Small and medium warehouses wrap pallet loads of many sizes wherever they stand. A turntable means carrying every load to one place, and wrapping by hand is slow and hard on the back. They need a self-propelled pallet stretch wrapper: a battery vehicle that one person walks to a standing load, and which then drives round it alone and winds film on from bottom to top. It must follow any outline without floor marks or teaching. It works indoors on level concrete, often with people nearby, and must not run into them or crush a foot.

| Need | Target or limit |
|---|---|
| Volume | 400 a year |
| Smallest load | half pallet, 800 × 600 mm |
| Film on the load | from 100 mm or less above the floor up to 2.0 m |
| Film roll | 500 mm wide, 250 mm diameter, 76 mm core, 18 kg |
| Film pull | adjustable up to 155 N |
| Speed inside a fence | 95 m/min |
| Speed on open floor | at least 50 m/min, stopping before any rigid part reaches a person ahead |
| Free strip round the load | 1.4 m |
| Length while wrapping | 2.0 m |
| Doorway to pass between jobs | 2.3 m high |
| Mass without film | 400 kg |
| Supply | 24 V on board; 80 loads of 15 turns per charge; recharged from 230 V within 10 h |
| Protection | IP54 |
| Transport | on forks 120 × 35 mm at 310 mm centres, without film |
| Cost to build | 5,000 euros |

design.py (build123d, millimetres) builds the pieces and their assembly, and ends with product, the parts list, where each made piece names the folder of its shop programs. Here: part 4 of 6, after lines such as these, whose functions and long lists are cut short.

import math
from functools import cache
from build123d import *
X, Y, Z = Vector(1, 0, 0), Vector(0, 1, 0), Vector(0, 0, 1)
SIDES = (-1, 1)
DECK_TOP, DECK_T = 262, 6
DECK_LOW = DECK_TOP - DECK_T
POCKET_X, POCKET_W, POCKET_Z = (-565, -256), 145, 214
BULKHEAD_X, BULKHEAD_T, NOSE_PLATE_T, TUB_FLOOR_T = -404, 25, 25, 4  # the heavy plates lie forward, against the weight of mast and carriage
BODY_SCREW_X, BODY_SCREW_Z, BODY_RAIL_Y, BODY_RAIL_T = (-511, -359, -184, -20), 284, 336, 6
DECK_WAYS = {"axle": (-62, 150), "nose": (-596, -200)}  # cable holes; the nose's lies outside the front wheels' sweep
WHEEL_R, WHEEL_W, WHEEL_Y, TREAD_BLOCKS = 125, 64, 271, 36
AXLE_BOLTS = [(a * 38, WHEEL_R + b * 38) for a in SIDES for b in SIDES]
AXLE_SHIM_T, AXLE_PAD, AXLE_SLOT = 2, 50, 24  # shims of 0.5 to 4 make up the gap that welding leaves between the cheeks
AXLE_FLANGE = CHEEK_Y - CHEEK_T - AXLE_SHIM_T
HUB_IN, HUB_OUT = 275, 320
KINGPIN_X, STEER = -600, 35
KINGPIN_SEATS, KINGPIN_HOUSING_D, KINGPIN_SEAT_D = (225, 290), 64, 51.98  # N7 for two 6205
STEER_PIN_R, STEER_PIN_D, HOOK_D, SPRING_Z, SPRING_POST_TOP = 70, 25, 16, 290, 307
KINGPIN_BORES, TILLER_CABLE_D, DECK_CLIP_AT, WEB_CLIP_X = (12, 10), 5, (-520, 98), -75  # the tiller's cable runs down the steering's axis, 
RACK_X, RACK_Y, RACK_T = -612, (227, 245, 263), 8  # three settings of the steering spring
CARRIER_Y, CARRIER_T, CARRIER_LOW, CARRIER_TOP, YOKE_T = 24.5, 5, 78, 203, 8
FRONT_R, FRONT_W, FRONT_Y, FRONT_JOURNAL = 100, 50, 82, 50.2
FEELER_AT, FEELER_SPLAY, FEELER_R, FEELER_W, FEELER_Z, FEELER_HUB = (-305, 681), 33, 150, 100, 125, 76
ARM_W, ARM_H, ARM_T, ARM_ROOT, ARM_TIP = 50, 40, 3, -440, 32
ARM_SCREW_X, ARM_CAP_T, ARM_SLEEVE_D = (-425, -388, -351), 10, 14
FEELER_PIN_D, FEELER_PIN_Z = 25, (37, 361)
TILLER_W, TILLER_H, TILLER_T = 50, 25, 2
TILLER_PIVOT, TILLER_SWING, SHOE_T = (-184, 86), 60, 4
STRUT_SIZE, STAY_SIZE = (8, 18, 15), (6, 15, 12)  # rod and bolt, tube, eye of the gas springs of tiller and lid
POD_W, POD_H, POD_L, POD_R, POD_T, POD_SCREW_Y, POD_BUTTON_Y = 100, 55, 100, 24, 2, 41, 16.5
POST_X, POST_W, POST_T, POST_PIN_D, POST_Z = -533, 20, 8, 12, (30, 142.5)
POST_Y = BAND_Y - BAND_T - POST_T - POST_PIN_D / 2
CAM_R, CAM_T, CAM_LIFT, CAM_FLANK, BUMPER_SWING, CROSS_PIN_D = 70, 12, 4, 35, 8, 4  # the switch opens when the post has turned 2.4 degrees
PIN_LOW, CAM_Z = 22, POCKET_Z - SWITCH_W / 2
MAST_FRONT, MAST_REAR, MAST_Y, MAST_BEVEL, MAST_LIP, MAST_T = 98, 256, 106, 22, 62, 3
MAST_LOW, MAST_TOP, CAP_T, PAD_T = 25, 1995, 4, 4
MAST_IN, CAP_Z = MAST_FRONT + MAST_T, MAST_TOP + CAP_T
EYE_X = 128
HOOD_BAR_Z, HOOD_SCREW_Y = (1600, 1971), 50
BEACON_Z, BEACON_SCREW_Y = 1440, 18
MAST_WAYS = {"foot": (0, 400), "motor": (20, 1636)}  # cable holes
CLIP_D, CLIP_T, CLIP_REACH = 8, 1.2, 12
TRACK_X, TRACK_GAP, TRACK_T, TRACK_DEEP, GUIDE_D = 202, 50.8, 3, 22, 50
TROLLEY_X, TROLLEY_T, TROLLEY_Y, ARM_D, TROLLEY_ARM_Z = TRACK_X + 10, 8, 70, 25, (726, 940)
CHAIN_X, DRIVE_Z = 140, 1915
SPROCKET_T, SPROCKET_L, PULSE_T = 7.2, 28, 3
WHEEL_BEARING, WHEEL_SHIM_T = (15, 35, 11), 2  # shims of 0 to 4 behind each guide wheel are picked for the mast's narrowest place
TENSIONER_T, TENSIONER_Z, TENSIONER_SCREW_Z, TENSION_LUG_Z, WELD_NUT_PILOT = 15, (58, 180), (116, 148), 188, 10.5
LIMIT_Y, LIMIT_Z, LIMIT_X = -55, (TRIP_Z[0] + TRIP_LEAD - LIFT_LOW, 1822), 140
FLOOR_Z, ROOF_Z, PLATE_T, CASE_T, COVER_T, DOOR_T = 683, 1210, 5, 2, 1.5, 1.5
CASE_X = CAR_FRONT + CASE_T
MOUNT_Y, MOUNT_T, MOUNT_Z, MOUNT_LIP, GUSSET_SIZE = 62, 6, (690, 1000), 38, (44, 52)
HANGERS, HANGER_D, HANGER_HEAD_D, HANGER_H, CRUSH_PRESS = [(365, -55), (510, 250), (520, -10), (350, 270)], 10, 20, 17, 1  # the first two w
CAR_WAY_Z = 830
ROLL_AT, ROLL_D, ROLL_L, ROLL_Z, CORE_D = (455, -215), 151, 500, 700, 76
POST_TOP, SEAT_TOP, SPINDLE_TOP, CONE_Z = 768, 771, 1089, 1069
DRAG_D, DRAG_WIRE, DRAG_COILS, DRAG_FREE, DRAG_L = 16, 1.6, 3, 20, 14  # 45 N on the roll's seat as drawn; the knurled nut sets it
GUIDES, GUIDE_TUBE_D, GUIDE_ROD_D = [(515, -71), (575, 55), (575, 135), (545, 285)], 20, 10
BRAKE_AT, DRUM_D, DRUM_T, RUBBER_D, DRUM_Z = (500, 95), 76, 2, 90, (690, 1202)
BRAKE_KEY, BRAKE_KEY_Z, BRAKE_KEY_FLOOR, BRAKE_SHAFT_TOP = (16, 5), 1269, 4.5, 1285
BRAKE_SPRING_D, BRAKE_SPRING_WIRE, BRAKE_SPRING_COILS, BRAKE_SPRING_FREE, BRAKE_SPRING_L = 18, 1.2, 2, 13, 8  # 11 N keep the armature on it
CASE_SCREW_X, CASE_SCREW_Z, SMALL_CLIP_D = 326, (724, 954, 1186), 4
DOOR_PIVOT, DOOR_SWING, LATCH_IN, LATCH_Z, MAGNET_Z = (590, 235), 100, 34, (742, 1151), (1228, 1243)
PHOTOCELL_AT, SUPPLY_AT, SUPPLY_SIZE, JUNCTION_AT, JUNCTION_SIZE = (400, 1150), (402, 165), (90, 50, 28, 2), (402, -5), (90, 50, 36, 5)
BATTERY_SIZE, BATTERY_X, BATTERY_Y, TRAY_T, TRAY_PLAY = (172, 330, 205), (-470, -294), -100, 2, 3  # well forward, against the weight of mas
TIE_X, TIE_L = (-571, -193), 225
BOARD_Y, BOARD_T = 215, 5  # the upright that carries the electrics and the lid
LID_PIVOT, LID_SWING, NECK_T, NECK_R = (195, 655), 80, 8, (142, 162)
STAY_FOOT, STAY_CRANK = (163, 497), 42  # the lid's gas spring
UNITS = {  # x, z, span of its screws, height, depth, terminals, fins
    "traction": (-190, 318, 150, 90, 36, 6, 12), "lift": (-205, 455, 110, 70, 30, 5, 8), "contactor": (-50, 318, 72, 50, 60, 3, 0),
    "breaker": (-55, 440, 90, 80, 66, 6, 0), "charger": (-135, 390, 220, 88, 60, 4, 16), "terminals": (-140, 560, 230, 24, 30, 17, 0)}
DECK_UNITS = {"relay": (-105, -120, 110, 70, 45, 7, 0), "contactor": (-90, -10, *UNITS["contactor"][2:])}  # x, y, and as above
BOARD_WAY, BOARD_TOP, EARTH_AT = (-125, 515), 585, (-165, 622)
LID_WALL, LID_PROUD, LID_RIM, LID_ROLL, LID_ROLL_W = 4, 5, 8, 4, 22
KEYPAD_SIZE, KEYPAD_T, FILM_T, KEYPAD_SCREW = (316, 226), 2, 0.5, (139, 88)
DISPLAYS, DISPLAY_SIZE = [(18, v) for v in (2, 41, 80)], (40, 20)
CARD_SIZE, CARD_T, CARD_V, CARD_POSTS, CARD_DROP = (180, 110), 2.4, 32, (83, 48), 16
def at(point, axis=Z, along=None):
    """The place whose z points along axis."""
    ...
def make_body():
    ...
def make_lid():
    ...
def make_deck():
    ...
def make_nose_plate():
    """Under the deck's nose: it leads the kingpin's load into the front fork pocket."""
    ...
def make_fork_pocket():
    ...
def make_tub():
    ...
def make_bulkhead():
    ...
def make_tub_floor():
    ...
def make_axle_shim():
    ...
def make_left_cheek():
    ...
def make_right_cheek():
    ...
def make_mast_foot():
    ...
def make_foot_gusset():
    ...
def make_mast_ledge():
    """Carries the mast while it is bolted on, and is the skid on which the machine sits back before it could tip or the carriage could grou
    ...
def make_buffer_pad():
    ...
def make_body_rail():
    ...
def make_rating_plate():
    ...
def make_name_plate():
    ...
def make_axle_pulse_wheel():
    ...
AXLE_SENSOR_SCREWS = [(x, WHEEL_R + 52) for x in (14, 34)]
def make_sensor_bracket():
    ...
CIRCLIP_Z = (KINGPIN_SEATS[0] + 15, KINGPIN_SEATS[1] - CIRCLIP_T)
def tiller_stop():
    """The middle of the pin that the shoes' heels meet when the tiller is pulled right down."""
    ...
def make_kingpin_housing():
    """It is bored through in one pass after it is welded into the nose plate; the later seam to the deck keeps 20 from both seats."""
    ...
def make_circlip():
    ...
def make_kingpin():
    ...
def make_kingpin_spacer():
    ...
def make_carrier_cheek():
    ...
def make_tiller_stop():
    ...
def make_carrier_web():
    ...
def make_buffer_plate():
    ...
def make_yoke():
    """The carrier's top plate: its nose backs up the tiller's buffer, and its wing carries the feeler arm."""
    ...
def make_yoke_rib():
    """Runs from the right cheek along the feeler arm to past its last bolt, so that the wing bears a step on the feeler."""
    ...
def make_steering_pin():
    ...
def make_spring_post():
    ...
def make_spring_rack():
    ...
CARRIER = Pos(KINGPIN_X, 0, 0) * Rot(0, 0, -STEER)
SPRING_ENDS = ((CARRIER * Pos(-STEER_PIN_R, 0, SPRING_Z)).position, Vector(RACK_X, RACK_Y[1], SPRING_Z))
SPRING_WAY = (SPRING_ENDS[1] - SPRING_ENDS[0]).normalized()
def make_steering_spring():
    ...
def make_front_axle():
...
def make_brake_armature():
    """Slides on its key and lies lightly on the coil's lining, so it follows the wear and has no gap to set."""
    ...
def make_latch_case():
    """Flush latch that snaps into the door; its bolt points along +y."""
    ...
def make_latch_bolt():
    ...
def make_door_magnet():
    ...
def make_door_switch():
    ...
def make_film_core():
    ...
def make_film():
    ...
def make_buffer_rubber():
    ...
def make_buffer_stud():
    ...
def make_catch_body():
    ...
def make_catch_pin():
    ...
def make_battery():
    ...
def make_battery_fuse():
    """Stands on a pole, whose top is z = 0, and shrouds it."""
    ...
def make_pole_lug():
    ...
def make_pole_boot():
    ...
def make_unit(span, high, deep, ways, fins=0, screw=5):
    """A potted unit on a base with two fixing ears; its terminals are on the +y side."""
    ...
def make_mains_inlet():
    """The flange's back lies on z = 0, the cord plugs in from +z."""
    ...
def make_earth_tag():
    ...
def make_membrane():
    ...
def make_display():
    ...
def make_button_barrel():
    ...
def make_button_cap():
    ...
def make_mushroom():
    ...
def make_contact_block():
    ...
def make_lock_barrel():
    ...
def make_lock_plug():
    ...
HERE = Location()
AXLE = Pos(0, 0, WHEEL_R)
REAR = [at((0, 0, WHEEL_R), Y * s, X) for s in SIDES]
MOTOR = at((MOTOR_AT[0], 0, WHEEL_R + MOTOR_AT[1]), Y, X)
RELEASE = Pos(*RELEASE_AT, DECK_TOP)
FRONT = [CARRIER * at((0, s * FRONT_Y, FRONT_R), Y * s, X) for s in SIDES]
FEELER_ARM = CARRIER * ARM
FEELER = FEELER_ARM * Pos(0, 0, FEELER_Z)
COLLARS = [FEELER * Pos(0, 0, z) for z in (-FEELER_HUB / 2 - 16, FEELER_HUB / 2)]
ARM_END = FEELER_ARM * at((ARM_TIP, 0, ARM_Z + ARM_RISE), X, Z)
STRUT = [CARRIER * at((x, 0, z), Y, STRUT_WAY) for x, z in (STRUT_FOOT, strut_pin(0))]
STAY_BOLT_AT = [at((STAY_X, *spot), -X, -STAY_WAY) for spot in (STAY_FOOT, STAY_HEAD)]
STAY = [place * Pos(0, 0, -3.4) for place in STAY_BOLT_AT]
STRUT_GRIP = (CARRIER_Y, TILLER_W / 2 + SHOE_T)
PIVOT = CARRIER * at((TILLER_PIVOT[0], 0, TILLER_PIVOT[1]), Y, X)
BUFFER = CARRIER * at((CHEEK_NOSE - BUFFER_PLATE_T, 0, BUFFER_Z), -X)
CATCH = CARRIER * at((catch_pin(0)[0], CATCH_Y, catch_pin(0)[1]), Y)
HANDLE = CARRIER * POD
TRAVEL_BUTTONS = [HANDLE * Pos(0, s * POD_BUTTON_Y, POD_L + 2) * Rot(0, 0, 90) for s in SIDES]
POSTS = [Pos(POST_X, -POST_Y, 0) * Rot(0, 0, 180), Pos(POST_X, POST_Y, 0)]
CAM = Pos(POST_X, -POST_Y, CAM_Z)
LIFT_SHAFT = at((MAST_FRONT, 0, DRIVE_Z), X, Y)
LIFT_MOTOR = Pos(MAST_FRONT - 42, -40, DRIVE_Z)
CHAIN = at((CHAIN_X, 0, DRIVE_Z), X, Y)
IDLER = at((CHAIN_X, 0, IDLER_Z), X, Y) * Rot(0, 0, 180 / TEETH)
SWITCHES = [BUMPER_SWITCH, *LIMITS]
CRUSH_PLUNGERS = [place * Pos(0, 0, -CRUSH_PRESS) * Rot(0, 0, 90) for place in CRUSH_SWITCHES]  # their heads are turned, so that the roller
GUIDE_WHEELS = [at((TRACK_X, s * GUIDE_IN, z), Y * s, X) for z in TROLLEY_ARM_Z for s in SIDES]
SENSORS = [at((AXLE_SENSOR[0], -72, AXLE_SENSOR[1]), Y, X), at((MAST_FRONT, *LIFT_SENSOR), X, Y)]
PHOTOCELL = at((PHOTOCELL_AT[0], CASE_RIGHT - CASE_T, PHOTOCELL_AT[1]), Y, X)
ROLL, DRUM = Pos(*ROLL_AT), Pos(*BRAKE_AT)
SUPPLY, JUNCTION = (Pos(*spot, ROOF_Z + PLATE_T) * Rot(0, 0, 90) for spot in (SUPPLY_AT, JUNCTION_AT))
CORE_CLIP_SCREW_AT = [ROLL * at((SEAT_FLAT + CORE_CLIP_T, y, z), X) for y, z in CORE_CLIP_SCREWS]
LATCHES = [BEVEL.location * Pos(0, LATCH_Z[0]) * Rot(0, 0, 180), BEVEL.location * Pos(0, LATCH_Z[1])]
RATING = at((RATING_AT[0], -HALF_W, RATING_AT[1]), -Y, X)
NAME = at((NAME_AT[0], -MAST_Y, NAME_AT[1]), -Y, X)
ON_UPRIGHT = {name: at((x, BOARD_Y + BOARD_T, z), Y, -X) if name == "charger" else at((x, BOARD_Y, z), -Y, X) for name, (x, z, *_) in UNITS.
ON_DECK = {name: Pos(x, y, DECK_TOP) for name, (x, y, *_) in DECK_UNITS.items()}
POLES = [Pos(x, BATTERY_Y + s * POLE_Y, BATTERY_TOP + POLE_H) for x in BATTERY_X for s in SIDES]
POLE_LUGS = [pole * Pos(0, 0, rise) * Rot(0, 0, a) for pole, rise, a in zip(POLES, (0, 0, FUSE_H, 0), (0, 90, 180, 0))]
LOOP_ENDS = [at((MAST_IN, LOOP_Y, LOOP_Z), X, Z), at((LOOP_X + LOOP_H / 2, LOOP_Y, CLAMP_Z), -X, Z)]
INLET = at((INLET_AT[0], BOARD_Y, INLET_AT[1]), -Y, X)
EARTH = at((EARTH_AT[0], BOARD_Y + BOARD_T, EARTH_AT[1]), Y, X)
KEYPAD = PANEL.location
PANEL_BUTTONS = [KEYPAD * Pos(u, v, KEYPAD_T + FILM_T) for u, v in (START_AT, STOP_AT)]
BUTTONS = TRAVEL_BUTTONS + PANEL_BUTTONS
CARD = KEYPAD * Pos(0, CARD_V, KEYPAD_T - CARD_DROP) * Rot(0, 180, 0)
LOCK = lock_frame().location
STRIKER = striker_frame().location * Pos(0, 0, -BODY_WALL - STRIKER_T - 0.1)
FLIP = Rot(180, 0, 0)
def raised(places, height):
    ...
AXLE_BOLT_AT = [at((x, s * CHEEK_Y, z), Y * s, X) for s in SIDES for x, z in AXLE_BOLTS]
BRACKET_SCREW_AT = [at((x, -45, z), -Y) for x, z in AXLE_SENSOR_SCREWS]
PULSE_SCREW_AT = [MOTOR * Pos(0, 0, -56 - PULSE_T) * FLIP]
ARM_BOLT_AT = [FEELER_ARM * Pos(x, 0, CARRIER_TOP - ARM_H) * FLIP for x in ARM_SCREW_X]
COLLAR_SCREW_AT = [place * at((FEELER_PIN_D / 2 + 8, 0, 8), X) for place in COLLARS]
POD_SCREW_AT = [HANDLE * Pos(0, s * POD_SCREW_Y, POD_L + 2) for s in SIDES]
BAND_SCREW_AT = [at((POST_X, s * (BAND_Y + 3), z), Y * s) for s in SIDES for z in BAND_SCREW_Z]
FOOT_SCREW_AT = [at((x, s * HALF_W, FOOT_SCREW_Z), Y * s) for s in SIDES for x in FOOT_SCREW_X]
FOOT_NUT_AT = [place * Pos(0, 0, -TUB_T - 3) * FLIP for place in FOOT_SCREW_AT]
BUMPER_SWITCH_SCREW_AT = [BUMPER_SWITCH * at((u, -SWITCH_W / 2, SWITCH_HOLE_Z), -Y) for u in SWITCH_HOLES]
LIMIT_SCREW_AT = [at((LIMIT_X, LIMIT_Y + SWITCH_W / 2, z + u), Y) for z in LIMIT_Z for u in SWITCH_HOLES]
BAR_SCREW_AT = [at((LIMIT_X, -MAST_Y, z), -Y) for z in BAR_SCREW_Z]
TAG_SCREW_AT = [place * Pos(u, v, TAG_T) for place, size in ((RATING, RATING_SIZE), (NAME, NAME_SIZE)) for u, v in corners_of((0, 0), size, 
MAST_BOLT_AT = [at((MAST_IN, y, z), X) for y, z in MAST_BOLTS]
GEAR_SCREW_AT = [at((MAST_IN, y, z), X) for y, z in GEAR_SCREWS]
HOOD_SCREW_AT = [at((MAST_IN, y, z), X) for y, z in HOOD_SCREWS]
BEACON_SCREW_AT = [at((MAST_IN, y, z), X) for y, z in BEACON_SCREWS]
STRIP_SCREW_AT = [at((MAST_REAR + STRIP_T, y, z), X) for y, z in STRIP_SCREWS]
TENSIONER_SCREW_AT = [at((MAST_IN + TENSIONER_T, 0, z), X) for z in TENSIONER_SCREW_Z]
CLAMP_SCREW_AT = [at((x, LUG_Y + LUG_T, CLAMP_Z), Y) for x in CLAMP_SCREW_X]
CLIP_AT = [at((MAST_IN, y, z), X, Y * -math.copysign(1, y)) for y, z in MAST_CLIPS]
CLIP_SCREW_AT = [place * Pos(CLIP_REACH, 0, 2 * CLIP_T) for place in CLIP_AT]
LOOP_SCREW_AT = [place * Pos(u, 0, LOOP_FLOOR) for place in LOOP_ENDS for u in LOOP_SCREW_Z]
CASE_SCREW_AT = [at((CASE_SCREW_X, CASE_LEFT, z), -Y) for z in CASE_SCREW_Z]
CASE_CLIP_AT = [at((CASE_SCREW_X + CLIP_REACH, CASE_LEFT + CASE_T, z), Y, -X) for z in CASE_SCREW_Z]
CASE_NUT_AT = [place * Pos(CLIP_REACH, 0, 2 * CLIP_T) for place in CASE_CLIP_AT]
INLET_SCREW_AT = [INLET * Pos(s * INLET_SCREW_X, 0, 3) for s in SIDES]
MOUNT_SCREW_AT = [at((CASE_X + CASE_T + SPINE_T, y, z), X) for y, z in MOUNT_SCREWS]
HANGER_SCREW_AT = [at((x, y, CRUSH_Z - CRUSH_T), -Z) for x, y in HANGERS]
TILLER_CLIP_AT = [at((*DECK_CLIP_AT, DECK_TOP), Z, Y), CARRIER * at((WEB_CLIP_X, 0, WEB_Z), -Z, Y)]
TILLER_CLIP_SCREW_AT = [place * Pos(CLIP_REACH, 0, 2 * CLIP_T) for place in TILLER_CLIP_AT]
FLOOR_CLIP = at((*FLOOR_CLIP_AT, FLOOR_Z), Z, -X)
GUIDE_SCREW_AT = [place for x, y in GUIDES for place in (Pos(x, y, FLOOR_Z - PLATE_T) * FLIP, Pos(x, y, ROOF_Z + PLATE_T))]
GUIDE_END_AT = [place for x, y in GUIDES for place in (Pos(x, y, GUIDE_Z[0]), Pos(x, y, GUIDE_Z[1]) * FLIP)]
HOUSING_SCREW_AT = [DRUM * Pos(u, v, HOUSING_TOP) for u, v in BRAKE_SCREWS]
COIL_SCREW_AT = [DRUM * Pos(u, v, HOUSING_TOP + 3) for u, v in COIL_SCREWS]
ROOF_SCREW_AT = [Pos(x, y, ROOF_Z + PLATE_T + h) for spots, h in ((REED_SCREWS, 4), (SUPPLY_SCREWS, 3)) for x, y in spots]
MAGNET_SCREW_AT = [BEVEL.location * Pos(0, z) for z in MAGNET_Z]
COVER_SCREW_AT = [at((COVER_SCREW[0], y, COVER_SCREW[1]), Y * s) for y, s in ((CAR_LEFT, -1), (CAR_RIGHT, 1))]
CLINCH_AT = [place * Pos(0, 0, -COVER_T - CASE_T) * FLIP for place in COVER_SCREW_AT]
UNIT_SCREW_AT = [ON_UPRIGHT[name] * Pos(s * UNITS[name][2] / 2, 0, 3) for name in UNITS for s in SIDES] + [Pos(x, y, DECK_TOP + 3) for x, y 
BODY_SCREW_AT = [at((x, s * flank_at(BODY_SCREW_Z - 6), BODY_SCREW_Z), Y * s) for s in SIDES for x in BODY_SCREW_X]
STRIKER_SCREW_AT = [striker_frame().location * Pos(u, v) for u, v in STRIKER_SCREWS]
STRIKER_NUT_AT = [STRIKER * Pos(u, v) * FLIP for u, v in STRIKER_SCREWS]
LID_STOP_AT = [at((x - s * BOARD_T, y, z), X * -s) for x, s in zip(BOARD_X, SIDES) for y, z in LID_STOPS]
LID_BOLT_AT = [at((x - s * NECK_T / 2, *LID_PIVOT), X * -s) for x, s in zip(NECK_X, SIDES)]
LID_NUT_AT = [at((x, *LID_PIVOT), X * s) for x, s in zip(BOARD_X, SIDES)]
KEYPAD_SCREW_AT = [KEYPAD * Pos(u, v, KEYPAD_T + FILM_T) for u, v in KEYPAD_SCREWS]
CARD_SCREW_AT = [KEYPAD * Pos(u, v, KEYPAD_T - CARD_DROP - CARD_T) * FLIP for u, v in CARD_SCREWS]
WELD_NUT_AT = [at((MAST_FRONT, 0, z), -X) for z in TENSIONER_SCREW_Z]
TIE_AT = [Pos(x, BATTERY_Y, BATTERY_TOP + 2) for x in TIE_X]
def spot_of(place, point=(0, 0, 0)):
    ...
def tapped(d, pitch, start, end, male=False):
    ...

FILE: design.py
def terminal(place, size, k, out=0):
    """The mouth of a unit's terminal k, or a point so far out in front of it."""
    span, high, deep, ways = size[:4]
    return Vector(spot_of(place, ((k + 0.5) * (span - 20) / ways + 10 - span / 2, high / 2 + 8 + out, deep / 2)))


def lead(unit, k, rise, y):
    """From a terminal on the upright: up, and out to the lane at y."""
    mouth = terminal(ON_UPRIGHT[unit], UNITS[unit][2:], k)
    return [mouth, mouth + Z * rise, Vector(mouth.X, y, mouth.Z + rise)]


def deck_lead(unit, k, out, z):
    """From a terminal on the deck: out, and up to the height z."""
    mouth, corner = (terminal(ON_DECK[unit], DECK_UNITS[unit][2:], k, reach) for reach in (0, out))
    return [mouth, corner, Vector(corner.X, corner.Y, z)]


if __name__ == "__main__":
    assembly = Compound(children=[
        HERE * make_deck(),  # Deck-1
        HERE * make_nose_plate(),  # Nose plate-1
        *[Pos(x, 0, 0) * make_fork_pocket() for x in POCKET_X],  # Fork pocket
        HERE * make_tub(),  # Tub-1
        *[Pos(k * BULKHEAD_T, 0, 0) * make_bulkhead() for k in (0, 1)],  # Bulkhead
        HERE * make_tub_floor(),  # Tub floor-1
        HERE * make_left_cheek(),  # Left cheek-1
        HERE * make_right_cheek(),  # Right cheek-1
        HERE * make_mast_foot(),  # Mast foot-1
        HERE * make_spring_rack(),  # Spring rack-1
        HERE * make_battery_tray(),  # Battery tray-1
        HERE * make_upright(),  # Upright-1
        HERE * make_mast_ledge(),  # Mast ledge-1
        *[Pos(0, s * 95, 0) * make_foot_gusset() for s in SIDES],  # Foot gusset
        *[Pos(0, s * (BODY_RAIL_Y - BODY_RAIL_T / 2), 0) * make_body_rail() for s in SIDES],  # Body rail
        *[Pos(POST_X, s * POST_Y, POST_Z[1] + 3) * Rot(90 + 90 * s, 0, 0) * make_bumper_lug() for s in SIDES],  # Bumper lug
        Pos(KINGPIN_X, 0, 0) * make_kingpin_housing(),  # Kingpin housing-1
        RATING * make_rating_plate(),  # Rating plate-1
        NAME * make_name_plate(),  # Name plate-1
        *[place * make_button_screw(3, 4) for place in TAG_SCREW_AT],  # Plate screw
        AXLE * make_transaxle(),  # Transaxle-1
        MOTOR * make_traction_motor(),  # Traction motor-1
        MOTOR * make_traction_brake(),  # Traction brake-1
        MOTOR * make_armature(),  # Armature-1
        REAR[0] * make_half_shaft(True),  # Left half shaft-1
        REAR[1] * make_half_shaft(False),  # Right half shaft-1
        *[place * make_bolt(10, 20) for place in AXLE_BOLT_AT],  # Axle bolt
        *[Pos(0, s * (AXLE_FLANGE + AXLE_SHIM_T / 2), 0) * make_axle_shim() for s in SIDES],  # Axle shim
        RELEASE * make_release_base(),  # Release base-1
        RELEASE * make_release_lever(),  # Release lever-1
        MOTOR * Pos(0, 0, -56 - PULSE_T) * make_axle_pulse_wheel(),  # Axle pulse wheel-1
        PULSE_SCREW_AT[0] * make_ring(5.3, 15, 1.2),  # Pulse washer-1
        raised(PULSE_SCREW_AT, 1.2)[0] * make_button_screw(5, 12),  # Pulse screw-1
        HERE * make_sensor_bracket(),  # Sensor bracket-1
        *[place * make_button_screw(5, 10) for place in BRACKET_SCREW_AT],  # Bracket screw
        SENSORS[0] * make_barrel_sensor(12, 11.5, 45),  # Pulse sensor-1
        SENSORS[1] * make_barrel_sensor(12, 13, 45),  # Height sensor-1
        *[place * make_nut(12, 4, 0, 17) for place in [SENSORS[0] * Pos(0, 0, 2), SENSORS[1] * Pos(0, 0, MAST_T)]],  # Sensor nut
        *[place * at((6.5, 0, KEY_Y), X, Y) * make_key(WHEEL_KEY) for place in REAR],  # Wheel key
        *[place * make_rear_disc() for place in REAR],  # Rear disc
        *[place * make_rear_tyre() for place in REAR],  # Rear tyre
        *[place * make_ring(13, 37, 3) for place in raised(REAR, HUB_OUT)],  # Hub washer
        *[place * make_nut(12, 10.8, 3.6) for place in raised(REAR, HUB_OUT + 3)],  # Hub nut
        *[CARRIER * Pos(0, s * (CARRIER_Y - CARRIER_T / 2), 0) * make_carrier_cheek() for s in SIDES],  # Carrier cheek
        CARRIER * make_carrier_web(),  # Carrier web-1
        CARRIER * make_yoke(),  # Yoke-1
        CARRIER * make_buffer_plate(),  # Buffer plate-1
        BUFFER * make_buffer_rubber(),  # Tiller buffer-1
        BUFFER * make_buffer_stud(),  # Buffer stud-1
        *[place * make_cable_clip(TILLER_CABLE_D) for place in TILLER_CLIP_AT],  # Tiller clip
        *[place * make_button_screw(4, 8) for place in TILLER_CLIP_SCREW_AT],  # Tiller clip screw
        CARRIER * make_yoke_rib(),  # Yoke rib-1
        CARRIER * make_kingpin(),  # Kingpin-1
        CARRIER * Pos(-STEER_PIN_R, 0, 0) * make_steering_pin(),  # Steering pin-1
        CARRIER * at((tiller_stop()[0], -TILLER_W / 2 - SHOE_T, tiller_stop()[1]), Y) * make_tiller_stop(),  # Tiller stop-1
        CARRIER * at((0, 0, FRONT_R), Y) * make_front_axle(),  # Front axle-1
        *[Pos(KINGPIN_X, 0, z) * make_bearing_ring(25, 52, 15, False) for z in KINGPIN_SEATS],  # Kingpin bearing inner ring
        *[Pos(KINGPIN_X, 0, z) * make_bearing_ring(25, 52, 15, True) for z in KINGPIN_SEATS],  # Kingpin bearing outer ring
        *[Pos(KINGPIN_X, 0, z) * make_circlip() for z in CIRCLIP_Z],  # Kingpin circlip
        Pos(KINGPIN_X, 0, KINGPIN_SEATS[0] + 15) * make_kingpin_spacer(),  # Kingpin spacer-1
        Pos(KINGPIN_X, 0, KINGPIN_SEATS[1] + 15) * make_ring(21, 33, 3),  # Kingpin washer-1
        Pos(KINGPIN_X, 0, KINGPIN_SEATS[1] + 18) * make_nut(20, 10),  # Kingpin nut-1
        Pos(RACK_X, RACK_Y[1], 0) * make_spring_post(),  # Spring post-1
        Pos(RACK_X, RACK_Y[1], SPRING_POST_TOP) * make_cap_screw(6, 50),  # Post screw-1
        at(SPRING_ENDS[0] + SPRING_WAY * HOOK_D / 2, SPRING_WAY) * make_steering_spring(),  # Steering spring-1
        *[place * make_front_centre() for place in FRONT],  # Front centre
        *[place * make_front_tyre() for place in FRONT],  # Front tyre
        *[place * make_front_races() for place in FRONT],  # Front races
        *[place * sleeve(20, FRONT_W) for place in FRONT],  # Front sleeve
        *[place * make_ring(8.4, 24, 2) for place in raised(FRONT, FRONT_JOURNAL)],  # Axle washer
        *[place * make_button_screw(8, 16) for place in raised(FRONT, FRONT_JOURNAL + 2)],  # Axle screw
        FEELER_ARM * make_feeler_arm(),  # Feeler arm-1
        ARM_END * make_arm_cap(),  # Arm cap-1
        *[place * make_bolt(8, 50) for place in raised(ARM_BOLT_AT, 1.6)],  # Arm bolt
        *[place * make_ring(8.4, 16, 1.6) for place in ARM_BOLT_AT],  # Arm washer
        *[place * make_ring(8.4, ARM_SLEEVE_D, ARM_H - ARM_T) for place in raised(ARM_BOLT_AT, ARM_T - ARM_H)],  # Arm sleeve
        ARM_END * Pos(0, 0, FEELER_PIN_D / 2 + 35 - ARM_TIP) * make_bolt(10, 35),  # Feeler clamp screw-1
        FEELER_ARM * Pos(0, 0, FEELER_PIN_Z[0]) * make_feeler_pin(),  # Feeler pin-1
        *[place * make_collar() for place in COLLARS],  # Collar
        *[place * make_set_screw(8, 8) for place in COLLAR_SCREW_AT],  # Collar screw
        FEELER * make_feeler_rim(),  # Feeler rim-1
        FEELER * make_feeler_tyre(),  # Feeler tyre-1
        FEELER * Pos(0, 0, -FEELER_HUB / 2) * sleeve(FEELER_PIN_D, FEELER_HUB),  # Feeler sleeve-1
        CARRIER * make_tiller(),  # Tiller-1
        *[CARRIER * Pos(0, s * (TILLER_W + SHOE_T) / 2, 0) * make_tiller_shoe() for s in SIDES],  # Tiller shoe
        CARRIER * make_catch_lug(),  # Catch lug-1
        CATCH * make_catch_body(),  # Catch body-1
        CATCH * make_catch_pin(),  # Catch pin-1
        HANDLE * make_pod_base(),  # Pod base-1
        HANDLE * make_pod(),  # Pod-1
        HANDLE * make_pod_face(),  # Pod face-1
        *[HANDLE * Pos(0, s * POD_SCREW_Y, 0) * make_pod_pillar() for s in SIDES],  # Pod pillar
        *[place * make_handle_loop() for place in [HANDLE, HANDLE * Rot(0, 0, 180)]],  # Handle loop
        *[place * make_button_screw(4, 10) for place in POD_SCREW_AT],  # Pod screw
        PIVOT * Pos(0, 0, -STRUT_GRIP[1]) * FLIP * make_bolt(10, 70),  # Tiller bolt-1
        PIVOT * Pos(0, 0, STRUT_GRIP[1]) * make_nut(10, 8.4, 3),  # Tiller nut-1
        STRUT[0] * make_strut_tube(*STRUT_SIZE),  # Gas spring tube-1
        STRUT[1] * make_strut_rod(*STRUT_SIZE),  # Gas spring rod-1
        STRUT[0] * Pos(0, 0, -STRUT_GRIP[0]) * FLIP * make_bolt(8, 60),  # Strut foot bolt-1
        STRUT[0] * Pos(0, 0, STRUT_GRIP[0]) * make_nut(8, 6.8, 2.4),  # Strut foot nut-1
        *[place * make_ring(8.2, 12, 16.5) for place in raised([STRUT[0], STRUT[0] * FLIP], 3)],  # Strut foot spacer
        STRUT[1] * Pos(0, 0, -STRUT_GRIP[1]) * FLIP * make_bolt(8, 70),  # Strut head bolt-1
        STRUT[1] * Pos(0, 0, STRUT_GRIP[1]) * make_nut(8, 6.8, 2.4),  # Strut head nut-1
        *[place * make_ring(8.2, 12, 22) for place in raised([STRUT[1], STRUT[1] * FLIP], 3)],  # Strut head spacer
        *[place * make_button_barrel() for place in BUTTONS[:3]],  # Button barrel
        *[place * make_button_cap() for place in TRAVEL_BUTTONS],  # Travel cap
        PANEL_BUTTONS[0] * make_button_cap(),  # Start cap-1
        PANEL_BUTTONS[1] * make_button_barrel(),  # Stop barrel-1
        PANEL_BUTTONS[1] * make_mushroom(),  # Stop mushroom-1
        *[place * make_ring(22, 29, 6) for place in raised(TRAVEL_BUTTONS, -8) + raised(PANEL_BUTTONS, -6 - KEYPAD_T - FILM_T)],  # Button nut
        *[place * make_contact_block() for place in BUTTONS[:3]],  # Button contacts
        PANEL_BUTTONS[1] * make_contact_block(),  # Stop contacts-1
        HERE * make_bumper_band(),  # Bumper band-1
        *[place * make_bumper_leaf() for place in POSTS],  # Bumper leaf
        *[place * make_clamp_strip() for place in POSTS],  # Clamp strip
        POSTS[0] * Pos(0, 0, PIN_LOW) * make_cam_pin(),  # Cam pin-1
        POSTS[1] * Pos(0, 0, PIN_LOW) * make_bumper_pin(),  # Bumper pin-1
        *[place * make_button_screw(5, 14) for place in BAND_SCREW_AT],  # Band screw
        HERE * make_left_foot(),  # Left foot-1
        HERE * make_right_foot(),  # Right foot-1
        *[place * make_button_screw(6, 16) for place in FOOT_SCREW_AT],  # Foot screw
        *[place * make_nut(6, 5.2, 2) for place in FOOT_NUT_AT],  # Foot nut
        CAM * make_bumper_cam(),  # Bumper cam-1
        CAM * at((-12, 0, 0), X) * make_ring(2.4, CROSS_PIN_D, 24),  # Cam cross pin-1
        *[place * make_limit_switch() for place in SWITCHES + CRUSH_SWITCHES],  # Limit switch
        *[place * make_switch_plunger() for place in SWITCHES + CRUSH_PLUNGERS],  # Switch plunger
        *[place * make_cap_screw(4, 35) for place in BUMPER_SWITCH_SCREW_AT],  # Bumper switch screw
        HERE * make_mast_cap(),  # Mast cap-1
        HERE * make_mast(),  # Mast-1
        HERE * make_left_strip(),  # Left strip-1
        HERE * make_right_strip(),  # Right strip-1
        HERE * make_hood(),  # Hood-1
        HERE * make_hood_top(),  # Hood top-1
        HERE * make_tension_lug(),  # Tension lug-1
        HERE * make_chain_guard(),  # Chain guard-1
        *[Pos(TRACK_X, 0, 0) * Rot(0, 0, a) * make_track() for a in (180, 0)],  # Track
        HOOD_CHIN.location * make_hood_chin(),  # Hood chin-1
        *[Pos(0, 0, z) * make_hood_bar() for z in HOOD_BAR_Z],  # Hood bar
        *[Pos(TROLLEY_X + TROLLEY_T / 2, 0, z) * make_buffer_pad() for z in (MAST_LOW, CAP_Z - PAD_T)],  # Buffer pad
        Pos(EYE_X, 0, CAP_Z + CAP_T) * Rot(0, 0, 20) * make_eye_bolt(),  # Eye bolt-1
        Pos(EYE_X, 0, CAP_Z) * FLIP * make_nut(10, 8.4),  # Eye nut-1
        *[place * make_cap_screw(10, 16) for place in raised(MAST_BOLT_AT, 2)],  # Mast bolt
        *[place * make_ring(10.5, 20, 2) for place in MAST_BOLT_AT],  # Mast washer
        *[place * make_button_screw(4, 6) for place in STRIP_SCREW_AT],  # Strip screw
        *[place * make_button_screw(5, 10) for place in HOOD_SCREW_AT],  # Hood screw
        Pos(MAST_FRONT, 0, DRIVE_Z) * make_gearmotor(),  # Lift reducer-1
        LIFT_MOTOR * make_lift_motor(),  # Lift motor-1
        LIFT_MOTOR * make_lift_brake(),  # Lift brake-1
        LIFT_SHAFT * make_lift_shaft(),  # Lift shaft-1
        *[place * make_button_screw(6, 14) for place in GEAR_SCREW_AT],  # Gear screw
        LIFT_SHAFT * at((6.5, 0, LIFT_KEY_Z), X, Y) * make_key(LIFT_KEY),  # Lift key-1
        LIFT_SHAFT * Pos(0, 0, SPROCKET_LOW - PULSE_T) * make_lift_pulse_wheel(),  # Lift pulse wheel-1
        CHAIN * make_sprocket(True),  # Drive sprocket-1
        CHAIN * Pos(0, 0, SPROCKET_T / 2) * make_ring(8.4, 24, 2),  # Sprocket washer-1
        CHAIN * Pos(0, 0, SPROCKET_T / 2 + 2) * make_cap_screw(8, 16),  # Sprocket screw-1
        IDLER * make_sprocket(False),  # Idler sprocket-1
        IDLER * make_idler_ring(),  # Idler ring-1
        IDLER * Pos(0, 0, -24) * make_ring(12.5, 20, 15),  # Idler spacer-1
        IDLER * Pos(0, 0, 9) * make_cap_screw(12, 45),  # Idler screw-1
        HERE * make_tensioner(),  # Tensioner-1
        *[place * make_cap_screw(8, 35) for place in raised(TENSIONER_SCREW_AT, 4)],  # Tensioner screw
        *[place * make_ring(8.4, 21, 4) for place in TENSIONER_SCREW_AT],  # Tensioner washer
        *[place * make_weld_nut() for place in WELD_NUT_AT],  # Weld nut
        Pos(MAST_IN + 9, 0, TENSIONER_Z[1] + 45) * make_set_screw(8, 45),  # Tension screw-1
        Pos(MAST_IN + 9, 0, TENSION_LUG_Z + 8) * Rot(0, 0, 30) * make_nut(8, 6.8),  # Tension nut-1
        CHAIN * make_chain(),  # Chain-1
        *[place * make_switch_bar() for place in [Pos(LIMIT_X, 0, BAR_LOW[0]) * Rot(0, 180, 0), Pos(LIMIT_X, 0, BAR_LOW[1])]],  # Switch bar
        *[place * make_button_screw(4, 40) for place in LIMIT_SCREW_AT],  # Limit screw
        *[place * make_button_screw(5, 16) for place in BAR_SCREW_AT],  # Bar screw
        at((MAST_FRONT, 0, BEACON_Z), -X, Y) * make_beacon(),  # Beacon-1
        *[place * make_button_screw(4, 12) for place in BEACON_SCREW_AT],  # Beacon screw
        HERE * make_trolley_plate(),  # Trolley plate-1
        HERE * make_carriage_mount(),  # Carriage mount-1
        HERE * make_arm_gusset(),  # Arm gusset-1
        HERE * make_chain_lug(),  # Chain lug-1
        HERE * make_loop_tab(),  # Loop tab-1
        HERE * make_trip_cam(),  # Trip cam-1
        HERE * make_carriage_floor(),  # Carriage floor-1
        HERE * make_carriage_roof(),  # Carriage roof-1
        HERE * make_carriage_case(),  # Carriage case-1
        HERE * make_carriage_spine(),  # Carriage spine-1
        HERE * make_carriage_cover(),  # Carriage cover-1

        *[at((TRACK_X, 0, z), Y) * make_trolley_axle() for z in TROLLEY_ARM_Z],  # Trolley axle
        *[at((TROLLEY_X, 0, z), X) * make_trolley_arm() for z in TROLLEY_ARM_Z],  # Trolley arm
        *[place * make_guide_wheel() for place in GUIDE_WHEELS],  # Guide wheel
        *[place * make_bearing_ring(*WHEEL_BEARING, False) for place in GUIDE_WHEELS],  # Wheel bearing inner ring
        *[place * make_bearing_ring(*WHEEL_BEARING, True) for place in GUIDE_WHEELS],  # Wheel bearing outer ring
        *[place * make_ring(WHEEL_BEARING[0], 21, WHEEL_SHIM_T) for place in raised(GUIDE_WHEELS, -WHEEL_SHIM_T)],  # Wheel shim
        HERE * make_chain_comb(),  # Chain comb-1
        HERE * make_chain_clamp(),  # Chain clamp-1
        *[place * make_cap_screw(5, 25) for place in CLAMP_SCREW_AT],  # Clamp screw
        *[place * make_cap_screw(6, 16) for place in raised(MOUNT_SCREW_AT, 1.6)],  # Mount screw
        *[place * make_ring(6.4, 12, 1.6) for place in MOUNT_SCREW_AT],  # Mount washer
        *[place * make_button_screw(5, 8) for place in COVER_SCREW_AT],  # Cover screw
        *[place * make_clinch_nut() for place in CLINCH_AT],  # Clinch nut
        *[place * make_cable_clip() for place in CLIP_AT],  # Cable clip
        *[place * make_button_screw(4, 6) for place in CLIP_SCREW_AT],  # Clip screw
        *[place * make_loop_end() for place in LOOP_ENDS],  # Loop end
        *[place * make_countersunk_screw(3, 6) for place in LOOP_SCREW_AT],  # Loop screw
        *[place * make_cable_clip(SMALL_CLIP_D) for place in [*CASE_CLIP_AT, FLOOR_CLIP]],  # Case clip
        FLOOR_CLIP * Pos(CLIP_REACH, 0, 2 * CLIP_T) * make_button_screw(4, 6),  # Floor clip screw-1
        *[place * make_button_screw(4, 10) for place in CASE_SCREW_AT],  # Case screw
        *[place * make_nut(4, 3.2) for place in CASE_NUT_AT],  # Case nut
        ROLL * make_roll_post(),  # Roll post-1
        ROLL * Pos(0, 0, FLOOR_Z) * make_drag_disc(),  # Drag disc-1
        ROLL * make_roll_seat(),  # Roll seat-1
        ROLL * make_core_clip(),  # Core clip-1
        *[place * make_button_screw(4, 10) for place in CORE_CLIP_SCREW_AT],  # Core clip screw
        ROLL * Pos(0, 0, SEAT_TOP) * make_ring(10.5, 30, DRAG_Z - SEAT_TOP),  # Seat washer-1
        ROLL * Pos(0, 0, DRAG_Z) * make_drag_spring(),  # Drag spring-1
        ROLL * Pos(0, 0, DRAG_Z + DRAG_L) * make_knurled_nut(),  # Spindle nut-1
        ROLL * Pos(0, 0, SPINDLE_LOW) * make_spindle(),  # Spindle-1
        ROLL * Pos(0, 0, CONE_Z - 5) * make_nut(10, 5),  # Cone nut-1
        ROLL * make_roll_cone(),  # Roll cone-1
        ROLL * Pos(0, 0, ROLL_Z) * make_film_core(),  # Film core-1
        ROLL * Pos(0, 0, ROLL_Z) * make_film(),  # Film-1
        HERE * make_crush_plate(),  # Crush plate-1
        *[Pos(x, y, 0) * make_plate_hanger() for x, y in HANGERS],  # Plate hanger
        *[place * make_countersunk_screw(4, 12) for place in HANGER_SCREW_AT],  # Hanger screw
        *[place * make_cap_screw(4, 35) for place in CRUSH_SCREW_AT],  # Crush switch screw
        *[Pos(x, y, 0) * make_guide_rod() for x, y in GUIDES],  # Guide rod
        *[Pos(x, y, GUIDE_Z[0]) * make_guide_tube() for x, y in GUIDES],  # Guide tube
        *[place * make_bearing_ring(8, 16, 5, False) for place in GUIDE_END_AT],  # Guide bearing inner ring
        *[place * make_bearing_ring(8, 16, 5, True) for place in GUIDE_END_AT],  # Guide bearing outer ring
        *[place * make_ring(8.2, 10, 6) for place in raised(GUIDE_END_AT, -6)],  # Guide spacer
        *[place * make_button_screw(5, 16) for place in GUIDE_SCREW_AT],  # Guide screw
        DRUM * Pos(0, 0, DRUM_Z[0]) * make_drum_tube(),  # Drum tube-1
        DRUM * Pos(0, 0, DRUM_Z[0] + 6) * make_drum_rubber(),  # Drum rubber-1
        DRUM * make_drum_foot(),  # Drum foot-1
        DRUM * make_drum_head(),  # Drum head-1
        DRUM * make_drum_stub(),  # Drum stub-1
        DRUM * Pos(0, 0, FLOOR_Z - PLATE_T) * FLIP * make_button_screw(8, 20),  # Stub screw-1
        DRUM * Pos(0, 0, FLOOR_Z) * make_ring(8.1, 14, 1),  # Stub shim-1
        DRUM * Pos(0, 0, DRUM_Z[0] - 2) * make_bearing_ring(15, 35, 11, False),  # Foot bearing inner ring-1
        DRUM * Pos(0, 0, DRUM_Z[0] - 2) * make_bearing_ring(15, 35, 11, True),  # Foot bearing outer ring-1
        DRUM * Pos(0, 0, ROOF_Z + PLATE_T) * make_bearing_ring(17, 40, 12, False),  # Head bearing inner ring-1
        DRUM * Pos(0, 0, ROOF_Z + PLATE_T) * make_bearing_ring(17, 40, 12, True),  # Head bearing outer ring-1
        DRUM * make_brake_housing(),  # Brake housing-1
        *[place * make_cap_screw(5, 25) for place in HOUSING_SCREW_AT],  # Housing screw
        DRUM * make_brake_coil(),  # Brake coil-1
        DRUM * make_brake_armature(),  # Brake armature-1
        *[place * make_cap_screw(4, 12) for place in COIL_SCREW_AT],  # Coil screw
        DRUM * at((BRAKE_KEY_FLOOR, 0, BRAKE_KEY_Z), X, Y) * make_key(*BRAKE_KEY),  # Brake key-1
        DRUM * Pos(0, 0, BRAKE_SHAFT_TOP - BRAKE_SPRING_L) * make_brake_spring(),  # Brake spring-1
        DRUM * Pos(0, 0, BRAKE_SHAFT_TOP) * make_ring(6.4, 18, 1.6),  # Brake washer-1
        DRUM * Pos(0, 0, BRAKE_SHAFT_TOP + 1.6) * make_button_screw(6, 12),  # Brake screw-1
        SUPPLY * make_unit(*SUPPLY_SIZE, screw=4),  # Brake supply-1
        JUNCTION * make_unit(*JUNCTION_SIZE, screw=4),  # Junction box-1
        BEVEL.location * make_door_switch(),  # Door switch-1
        *[place * make_button_screw(4, 10) for place in ROOF_SCREW_AT],  # Roof screw
        PHOTOCELL * make_barrel_sensor(18, 10, 60),  # Photocell-1
        PHOTOCELL * Pos(0, 0, CASE_T) * make_nut(18, 4, 0, 24),  # Photocell nut-1
        HERE * make_door(),  # Door-1
        *[Pos(*DOOR_PIVOT, z) * make_door_lug() for z in (FLOOR_Z, ROOF_Z - PLATE_T - 1)],  # Door lug
        *[Pos(*spot, z) * bar(8, 20) for spot in (DOOR_PIVOT, DOOR_STOP) for z in (FLOOR_Z - PLATE_T, ROOF_Z - 7)],  # Door pin
        *[Pos(*KEEPER_AT, z) * bar(KEEPER_D, 12) for z in (FLOOR_Z - PLATE_T, ROOF_Z + PLATE_T - 12)],  # Keeper pin
        *[place * make_latch_case() for place in LATCHES],  # Latch case
        *[place * make_latch_bolt() for place in LATCHES],  # Latch bolt
        BEVEL.location * make_door_magnet(),  # Door magnet-1
        *[place * make_button_screw(4, 8) for place in MAGNET_SCREW_AT],  # Magnet screw
        *[Pos(x, BATTERY_Y, DECK_TOP + TRAY_T) * make_battery() for x in BATTERY_X],  # Battery
        POLES[2] * make_battery_fuse(),  # Battery fuse-1
        *[place * make_pole_lug() for place in POLE_LUGS],  # Pole lug
        *[place * make_bolt(8, 12) for place in raised(POLE_LUGS[:2] + POLE_LUGS[3:], 2)],  # Pole bolt
        POLE_LUGS[2] * Pos(0, 0, 2) * make_bolt(8, 35),  # Fuse bolt-1
        *[place * make_pole_boot() for place in POLE_LUGS],  # Pole boot
        HERE * make_battery_bar(),  # Battery bar-1
        *[Pos(x, BATTERY_Y, DECK_LOW + TIE_L) * make_rod(6, TIE_L) for x in TIE_X],  # Tie rod
        *[place * make_nut(6, 5.2, 2) for place in TIE_AT],  # Tie nut
        ON_UPRIGHT["traction"] * make_unit(*UNITS["traction"][2:]),  # Traction driver-1
        ON_UPRIGHT["lift"] * make_unit(*UNITS["lift"][2:]),  # Lift driver-1
        *[place * make_unit(*UNITS["contactor"][2:]) for place in [ON_UPRIGHT["contactor"], ON_DECK["contactor"]]],  # Contactor
        ON_DECK["relay"] * make_unit(*DECK_UNITS["relay"][2:]),  # Safety relay-1
        ON_UPRIGHT["breaker"] * make_unit(*UNITS["breaker"][2:]),  # Breaker-1
        ON_UPRIGHT["charger"] * make_unit(*UNITS["charger"][2:]),  # Charger-1
        ON_UPRIGHT["terminals"] * make_unit(*UNITS["terminals"][2:]),  # Terminal strip-1
        *[place * make_button_screw(5, 8) for place in UNIT_SCREW_AT],  # Unit screw
        INLET * make_mains_inlet(),  # Mains inlet-1
        *[place * make_countersunk_screw(3, 8) for place in INLET_SCREW_AT],  # Inlet screw
        EARTH * Pos(0, 0, -BOARD_T) * FLIP * make_button_screw(5, 16),  # Earth screw-1
        *[place * make_nut(5, 4.7) for place in [EARTH, EARTH * Pos(0, 0, 5.5)]],  # Earth nut
        EARTH * Pos(0, 0, 4.7) * make_earth_tag(),  # Earth tag-1
        HERE * make_body(),  # Body-1
        *[place * make_button_screw(6, 14) for place in raised(BODY_SCREW_AT, 1.6)],  # Body screw
        *[place * make_ring(6.4, 12, 1.6) for place in BODY_SCREW_AT],  # Body washer
        STRIKER * make_striker(),  # Striker-1
        *[place * make_button_screw(4, 10) for place in STRIKER_SCREW_AT],  # Striker screw
        *[place * make_nut(4, 3.2) for place in STRIKER_NUT_AT],  # Striker nut
        *[at((MAST_IN, y, z), X) * make_grommet(45, MAST_T) for y, z in MAST_WAYS.values()],  # Mast grommet
        *[Pos(x, y, DECK_TOP) * make_grommet(40, DECK_T) for x, y in DECK_WAYS.values()],  # Deck grommet
        at((BOARD_WAY[0], BOARD_Y, BOARD_WAY[1]), -Y) * make_grommet(30, BOARD_T),  # Upright grommet-1
        at((TROLLEY_X, 0, CAR_WAY_Z + 40), -X) * make_grommet(30, TROLLEY_T),  # Trolley grommet-1
        at((CASE_X + CASE_T, 0, CAR_WAY_Z), X) * make_grommet(30, CASE_T + MOUNT_T),  # Case grommet-1
        Pos(*ROOF_WAY, ROOF_Z + PLATE_T) * make_grommet(30, PLATE_T),  # Roof grommet-1
        KEYPAD * make_lid(),  # Lid-1
        *[KEYPAD * Pos(s * KEYPAD_SCREW[0], 0, 0) * make_lid_bar() for s in SIDES],  # Lid bar
        *[Pos(x, 0, 0) * make_swan_neck() for x in NECK_X],  # Swan neck
        *[place * make_cap_screw(8, 25) for place in LID_BOLT_AT],  # Lid bolt
        *[place * make_nut(8, 6.8, 2.4) for place in LID_NUT_AT],  # Lid nut
        *[place * make_cap_screw(5, 6) for place in LID_STOP_AT],  # Lid stop
        STAY[1] * make_strut_tube(*STAY_SIZE),  # Lid stay tube-1
        STAY[0] * make_strut_rod(*STAY_SIZE),  # Lid stay rod-1
        STAY_BOLT_AT[0] * make_bolt(6, 35),  # Stay foot bolt-1
        STAY_BOLT_AT[1] * make_bolt(6, 20),  # Stay head bolt-1
        *[place * make_nut(6, 5.2) for place in raised(STAY_BOLT_AT, -12)],  # Stay nut
        STAY_BOLT_AT[0] * Pos(0, 0, -12) * FLIP * make_ring(6.2, 12, NECK_T + 0.5),  # Stay spacer-1
        at((BOARD_X[1], *STAY_FOOT), X) * make_nut(6, 5.2, 2),  # Stay lock nut-1
        KEYPAD * make_keypad_plate(),  # Keypad plate-1
        KEYPAD * make_membrane(),  # Membrane-1
        *[place * make_button_screw(5, 12) for place in KEYPAD_SCREW_AT],  # Keypad screw
        *[KEYPAD * Pos(u, v, 0) * make_display() for u, v in DISPLAYS],  # Display
        *[KEYPAD * Pos(u, v, KEYPAD_T) * FLIP * make_ring(3, 4.2, CARD_DROP) for u, v in CARD_SCREWS],  # Card standoff
        CARD * make_control_card(),  # Control card-1
        *[place * make_button_screw(3, 8) for place in CARD_SCREW_AT],  # Card screw
        LOCK * make_lock_barrel(),  # Lock barrel-1
        LOCK * Pos(0, 0, -LID_WALL - 3.1) * make_nut(19, 3, 0, 22),  # Lock nut-1
        LOCK * make_lock_plug(),  # Lock plug-1
    ])

    STEEL, WELD_BAR, TURNING_STEEL, SHEET_AL = "mild steel S235", "structural steel S355", "free-cutting steel 11SMnPb30", "aluminium 5052-H32"
    GREY, BLUE, YELLOW, ZINC = "#b9bac4 paint", "#0a3a7c paint", "#e6d020 paint", "zinc steel"
    TRANSAXLE = "transaxle gearbox 24:1 with differential, brushed motor 24 V 500 W and spring brake 8 N m with release yoke"
    GEARMOTOR = "worm gearbox 040, 100:1, with brushed motor 24 V 120 W and spring brake 2 N m"
    RELEASE_LEVER = "brake release lever, latching, with Bowden cable and interlock switch 2 NC"
    TILLER_STRUT = "gas spring with eyes 8/18, stroke 45, length 170, 600 N, damped to 0.02 m/s over its whole extension"
    TILLER_BUFFER, TILLER_CATCH = "rubber buffer 25 x 20, 55 Shore A, with a stud M6 x 18", "index plunger M12 x 1.5, pin 6, stroke 6, with rest position"
    FILM_BRAKE = "electromagnetic tension brake for continuous slip, 24 V 11 W, 7 N m, finned armature, bore 15 with keyway"
    pieces = {
        "Deck": {"folder": "deck", "material": STEEL, "finish": GREY, "threads": [tapped(6, 1, (x, BATTERY_Y, DECK_TOP), (x, BATTERY_Y, DECK_LOW)) for x in TIE_X]},
        "Nose plate": {"folder": "nose_plate", "material": STEEL, "finish": GREY},
        "Fork pocket": {"folder": "fork_pocket", "material": STEEL, "finish": GREY},
        "Tub": {"folder": "tub", "material": STEEL, "finish": GREY},
        "Bulkhead": {"folder": "bulkhead", "material": STEEL, "finish": GREY},
        "Tub floor": {"folder": "tub_floor", "material": STEEL, "finish": GREY},
        "Left cheek": {"folder": "left_cheek", "material": STEEL, "finish": GREY},
        "Right cheek": {"folder": "right_cheek", "material": STEEL, "finish": GREY},
        "Mast foot": {"folder": "mast_foot", "material": STEEL, "finish": GREY},
        "Spring rack": {"folder": "spring_rack", "material": STEEL, "finish": GREY},
        "Battery tray": {"folder": "battery_tray", "material": STEEL, "finish": GREY},
        "Upright": {"folder": "upright", "material": STEEL, "finish": GREY},
        "Mast ledge": {"folder": "mast_ledge", "material": WELD_BAR, "finish": GREY},
        "Foot gusset": {"folder": "foot_gusset", "material": STEEL, "finish": GREY},
        "Body rail": {"folder": "body_rail", "material": STEEL, "finish": GREY},
        "Bumper lug": {"folder": "bumper_lug", "material": STEEL, "finish": GREY},
        "Kingpin housing": {"folder": "kingpin_housing", "material": WELD_BAR, "finish": GREY},
        "Rating plate": {"folder": "rating_plate", "material": SHEET_AL, "finish": "aluminium"},
        "Name plate": {"folder": "name_plate", "material": SHEET_AL, "finish": "white paint"},
        "Plate screw": {"bought": "ISO7380 M3x4", "finish": ZINC},
        "Transaxle": {"bought": TRANSAXLE, "material": "aluminium", "finish": "aluminium", "grams": 9500, "threads": [tapped(10, 1.5, (x, s * AXLE_FLANGE, z - WHEEL_R), (x, s * (AXLE_FLANGE - 14), z - WHEEL_R)) for s in SIDES for x, z in AXLE_BOLTS] + [tapped(5, 0.8, (x, -43, z - WHEEL_R), (x, -31, z - WHEEL_R)) for x, z in AXLE_SENSOR_SCREWS]},
        "Traction motor": {"bought": TRANSAXLE, "material": "steel", "finish": "black paint", "grams": 4300},
        "Traction brake": {"bought": TRANSAXLE, "material": "steel", "finish": ZINC, "grams": 1000},
        "Armature": {"bought": TRANSAXLE, "material": "steel", "finish": "steel", "grams": 2600, "threads": [tapped(5, 0.8, (0, 0, -58.8), (0, 0, -44))]},
        "Left half shaft": {"bought": TRANSAXLE, "material": "steel", "finish": "steel", "grams": 3600, "threads": [tapped(12, 1.75, (0, 0, HUB_OUT + 20), (0, 0, HUB_OUT - 2), True)]},
        "Right half shaft": {"bought": TRANSAXLE, "material": "steel", "finish": "steel", "grams": 1100, "threads": [tapped(12, 1.75, (0, 0, HUB_OUT + 20), (0, 0, HUB_OUT - 2), True)]},
        "Axle bolt": {"bought": "ISO4017 M10x20"},
        "Axle shim": {"folder": "axle_shim", "material": STEEL, "finish": ZINC},
        "Release base": {"bought": RELEASE_LEVER, "material": "zinc", "finish": "black paint", "grams": 170},
        "Release lever": {"bought": RELEASE_LEVER, "material": "steel", "finish": "red plastic", "grams": 90},
        "Axle pulse wheel": {"folder": "axle_pulse_wheel", "material": STEEL, "finish": ZINC},
        "Pulse washer": {"bought": "large washer ISO 7093 M5", "material": "steel", "finish": ZINC},
        "Pulse screw": {"bought": "ISO7380 M5x12", "finish": ZINC},
        "Sensor bracket": {"folder": "sensor_bracket", "material": STEEL, "finish": ZINC},
        "Bracket screw": {"bought": "ISO7380 M5x10", "finish": ZINC},
        "Pulse sensor": {"bought": "inductive proximity switch M12, 24 V PNP, 4 mm range", "material": "brass", "finish": "nickel", "grams": 30, "threads": [tapped(12, 1, (0, 0, 11.5), (0, 0, 0), True)]},
        "Height sensor": {"bought": "inductive proximity switch M12, 24 V PNP, 4 mm range", "material": "brass", "finish": "nickel", "grams": 30, "threads": [tapped(12, 1, (0, 0, 13), (0, 0, 0), True)]},
        "Sensor nut": {"bought": "sensor nut M12 x 1", "material": "brass", "finish": "nickel", "grams": 4, "threads": [tapped(12, 1, (0, 0, 0), (0, 0, 4))]},
        "Wheel key": {"bought": "parallel key DIN6885 A 6 x 6 x 32", "material": "steel C45", "finish": "steel"},
        "Rear disc": {"bought": "drive wheel 250 x 64, treaded rubber on aluminium, bore 20 with keyway", "material": "aluminium", "finish": "aluminium", "grams": 1700},
        "Rear tyre": {"bought": "drive wheel 250 x 64, treaded rubber on aluminium, bore 20 with keyway", "material": "rubber", "finish": "black rubber", "grams": 950},
        "Hub washer": {"bought": "large washer ISO 7093 M12", "material": "steel", "finish": ZINC},
        "Hub nut": {"bought": "ISO7040 M12"},
        "Carrier cheek": {"folder": "carrier_cheek", "material": STEEL, "finish": GREY},
        "Carrier web": {"folder": "carrier_web", "material": STEEL, "finish": GREY},
        "Yoke": {"folder": "yoke", "material": STEEL, "finish": GREY},
        "Buffer plate": {"folder": "buffer_plate", "material": STEEL, "finish": GREY},
        "Tiller buffer": {"bought": TILLER_BUFFER, "material": "rubber", "finish": "black rubber", "grams": 11},
        "Buffer stud": {"bought": TILLER_BUFFER, "material": "steel", "finish": ZINC, "grams": 12, "threads": [tapped(6, 1, (0, 0, -18), (0, 0, 0), True)]},
        "Tiller clip": {"bought": "black nylon loop clamp for a 5 mm cable, 10 wide, hole 4.4 at 12 from the cable", "material": "PA6", "finish": "black plastic", "grams": 0.6},
        "Tiller clip screw": {"bought": "ISO7380 M4x8", "finish": ZINC},
        "Yoke rib": {"folder": "yoke_rib", "material": STEEL, "finish": GREY},
        "Kingpin": {"folder": "kingpin", "material": WELD_BAR, "finish": GREY, "threads": [tapped(20, 1.5, (0, 0, KINGPIN_SEATS[1] + 32), (0, 0, KINGPIN_SEATS[1] + 17), True)]},
        "Steering pin": {"folder": "steering_pin", "material": WELD_BAR, "finish": GREY},
        "Tiller stop": {"folder": "tiller_stop", "material": WELD_BAR, "finish": GREY},
        "Front axle": {"folder": "front_axle", "material": WELD_BAR, "finish": GREY},
        "Kingpin bearing inner ring": {"bought": "BEARING 6205"},
        "Kingpin bearing outer ring": {"bought": "BEARING 6205"},
        "Kingpin circlip": {"bought": "bore circlip DIN 472 52 x 2, groove 55 x 2.15", "material": "spring steel", "finish": "blackened steel", "grams": 9, "flexible": True},
        "Kingpin spacer": {"folder": "kingpin_spacer", "material": STEEL, "finish": "steel"},
        "Kingpin washer": {"bought": "washer ISO 7092 M20", "material": "steel", "finish": ZINC},
        "Kingpin nut": {"bought": "ISO4035 M20x1.5"},
        "Spring post": {"folder": "spring_post", "material": TURNING_STEEL, "finish": ZINC},
        "Post screw": {"bought": "ISO4762 M6x50"},
        "Steering spring": {"folder": "steering_spring", "material": "spring steel", "finish": "steel"},
        "Front centre": {"bought": "wheel 200 x 50, rubber on aluminium, two 6204 bearings, bore 20", "material": "aluminium", "finish": "aluminium", "grams": 750},
        "Front tyre": {"bought": "wheel 200 x 50, rubber on aluminium, two 6204 bearings, bore 20", "material": "rubber", "finish": "black rubber", "grams": 750},
        "Front races": {"bought": "wheel 200 x 50, rubber on aluminium, two 6204 bearings, bore 20", "material": "steel", "finish": "blackened steel", "grams": 170},
        "Front sleeve": {"bought": "wheel 200 x 50, rubber on aluminium, two 6204 bearings, bore 20", "material": "steel", "finish": "steel", "grams": 90},
        "Axle washer": {"bought": "large washer ISO 7093 M8", "material": "steel", "finish": ZINC},
        "Axle screw": {"bought": "ISO7380 M8x16", "finish": ZINC},
        "Feeler arm": {"folder": "feeler_arm", "material": STEEL, "finish": GREY},
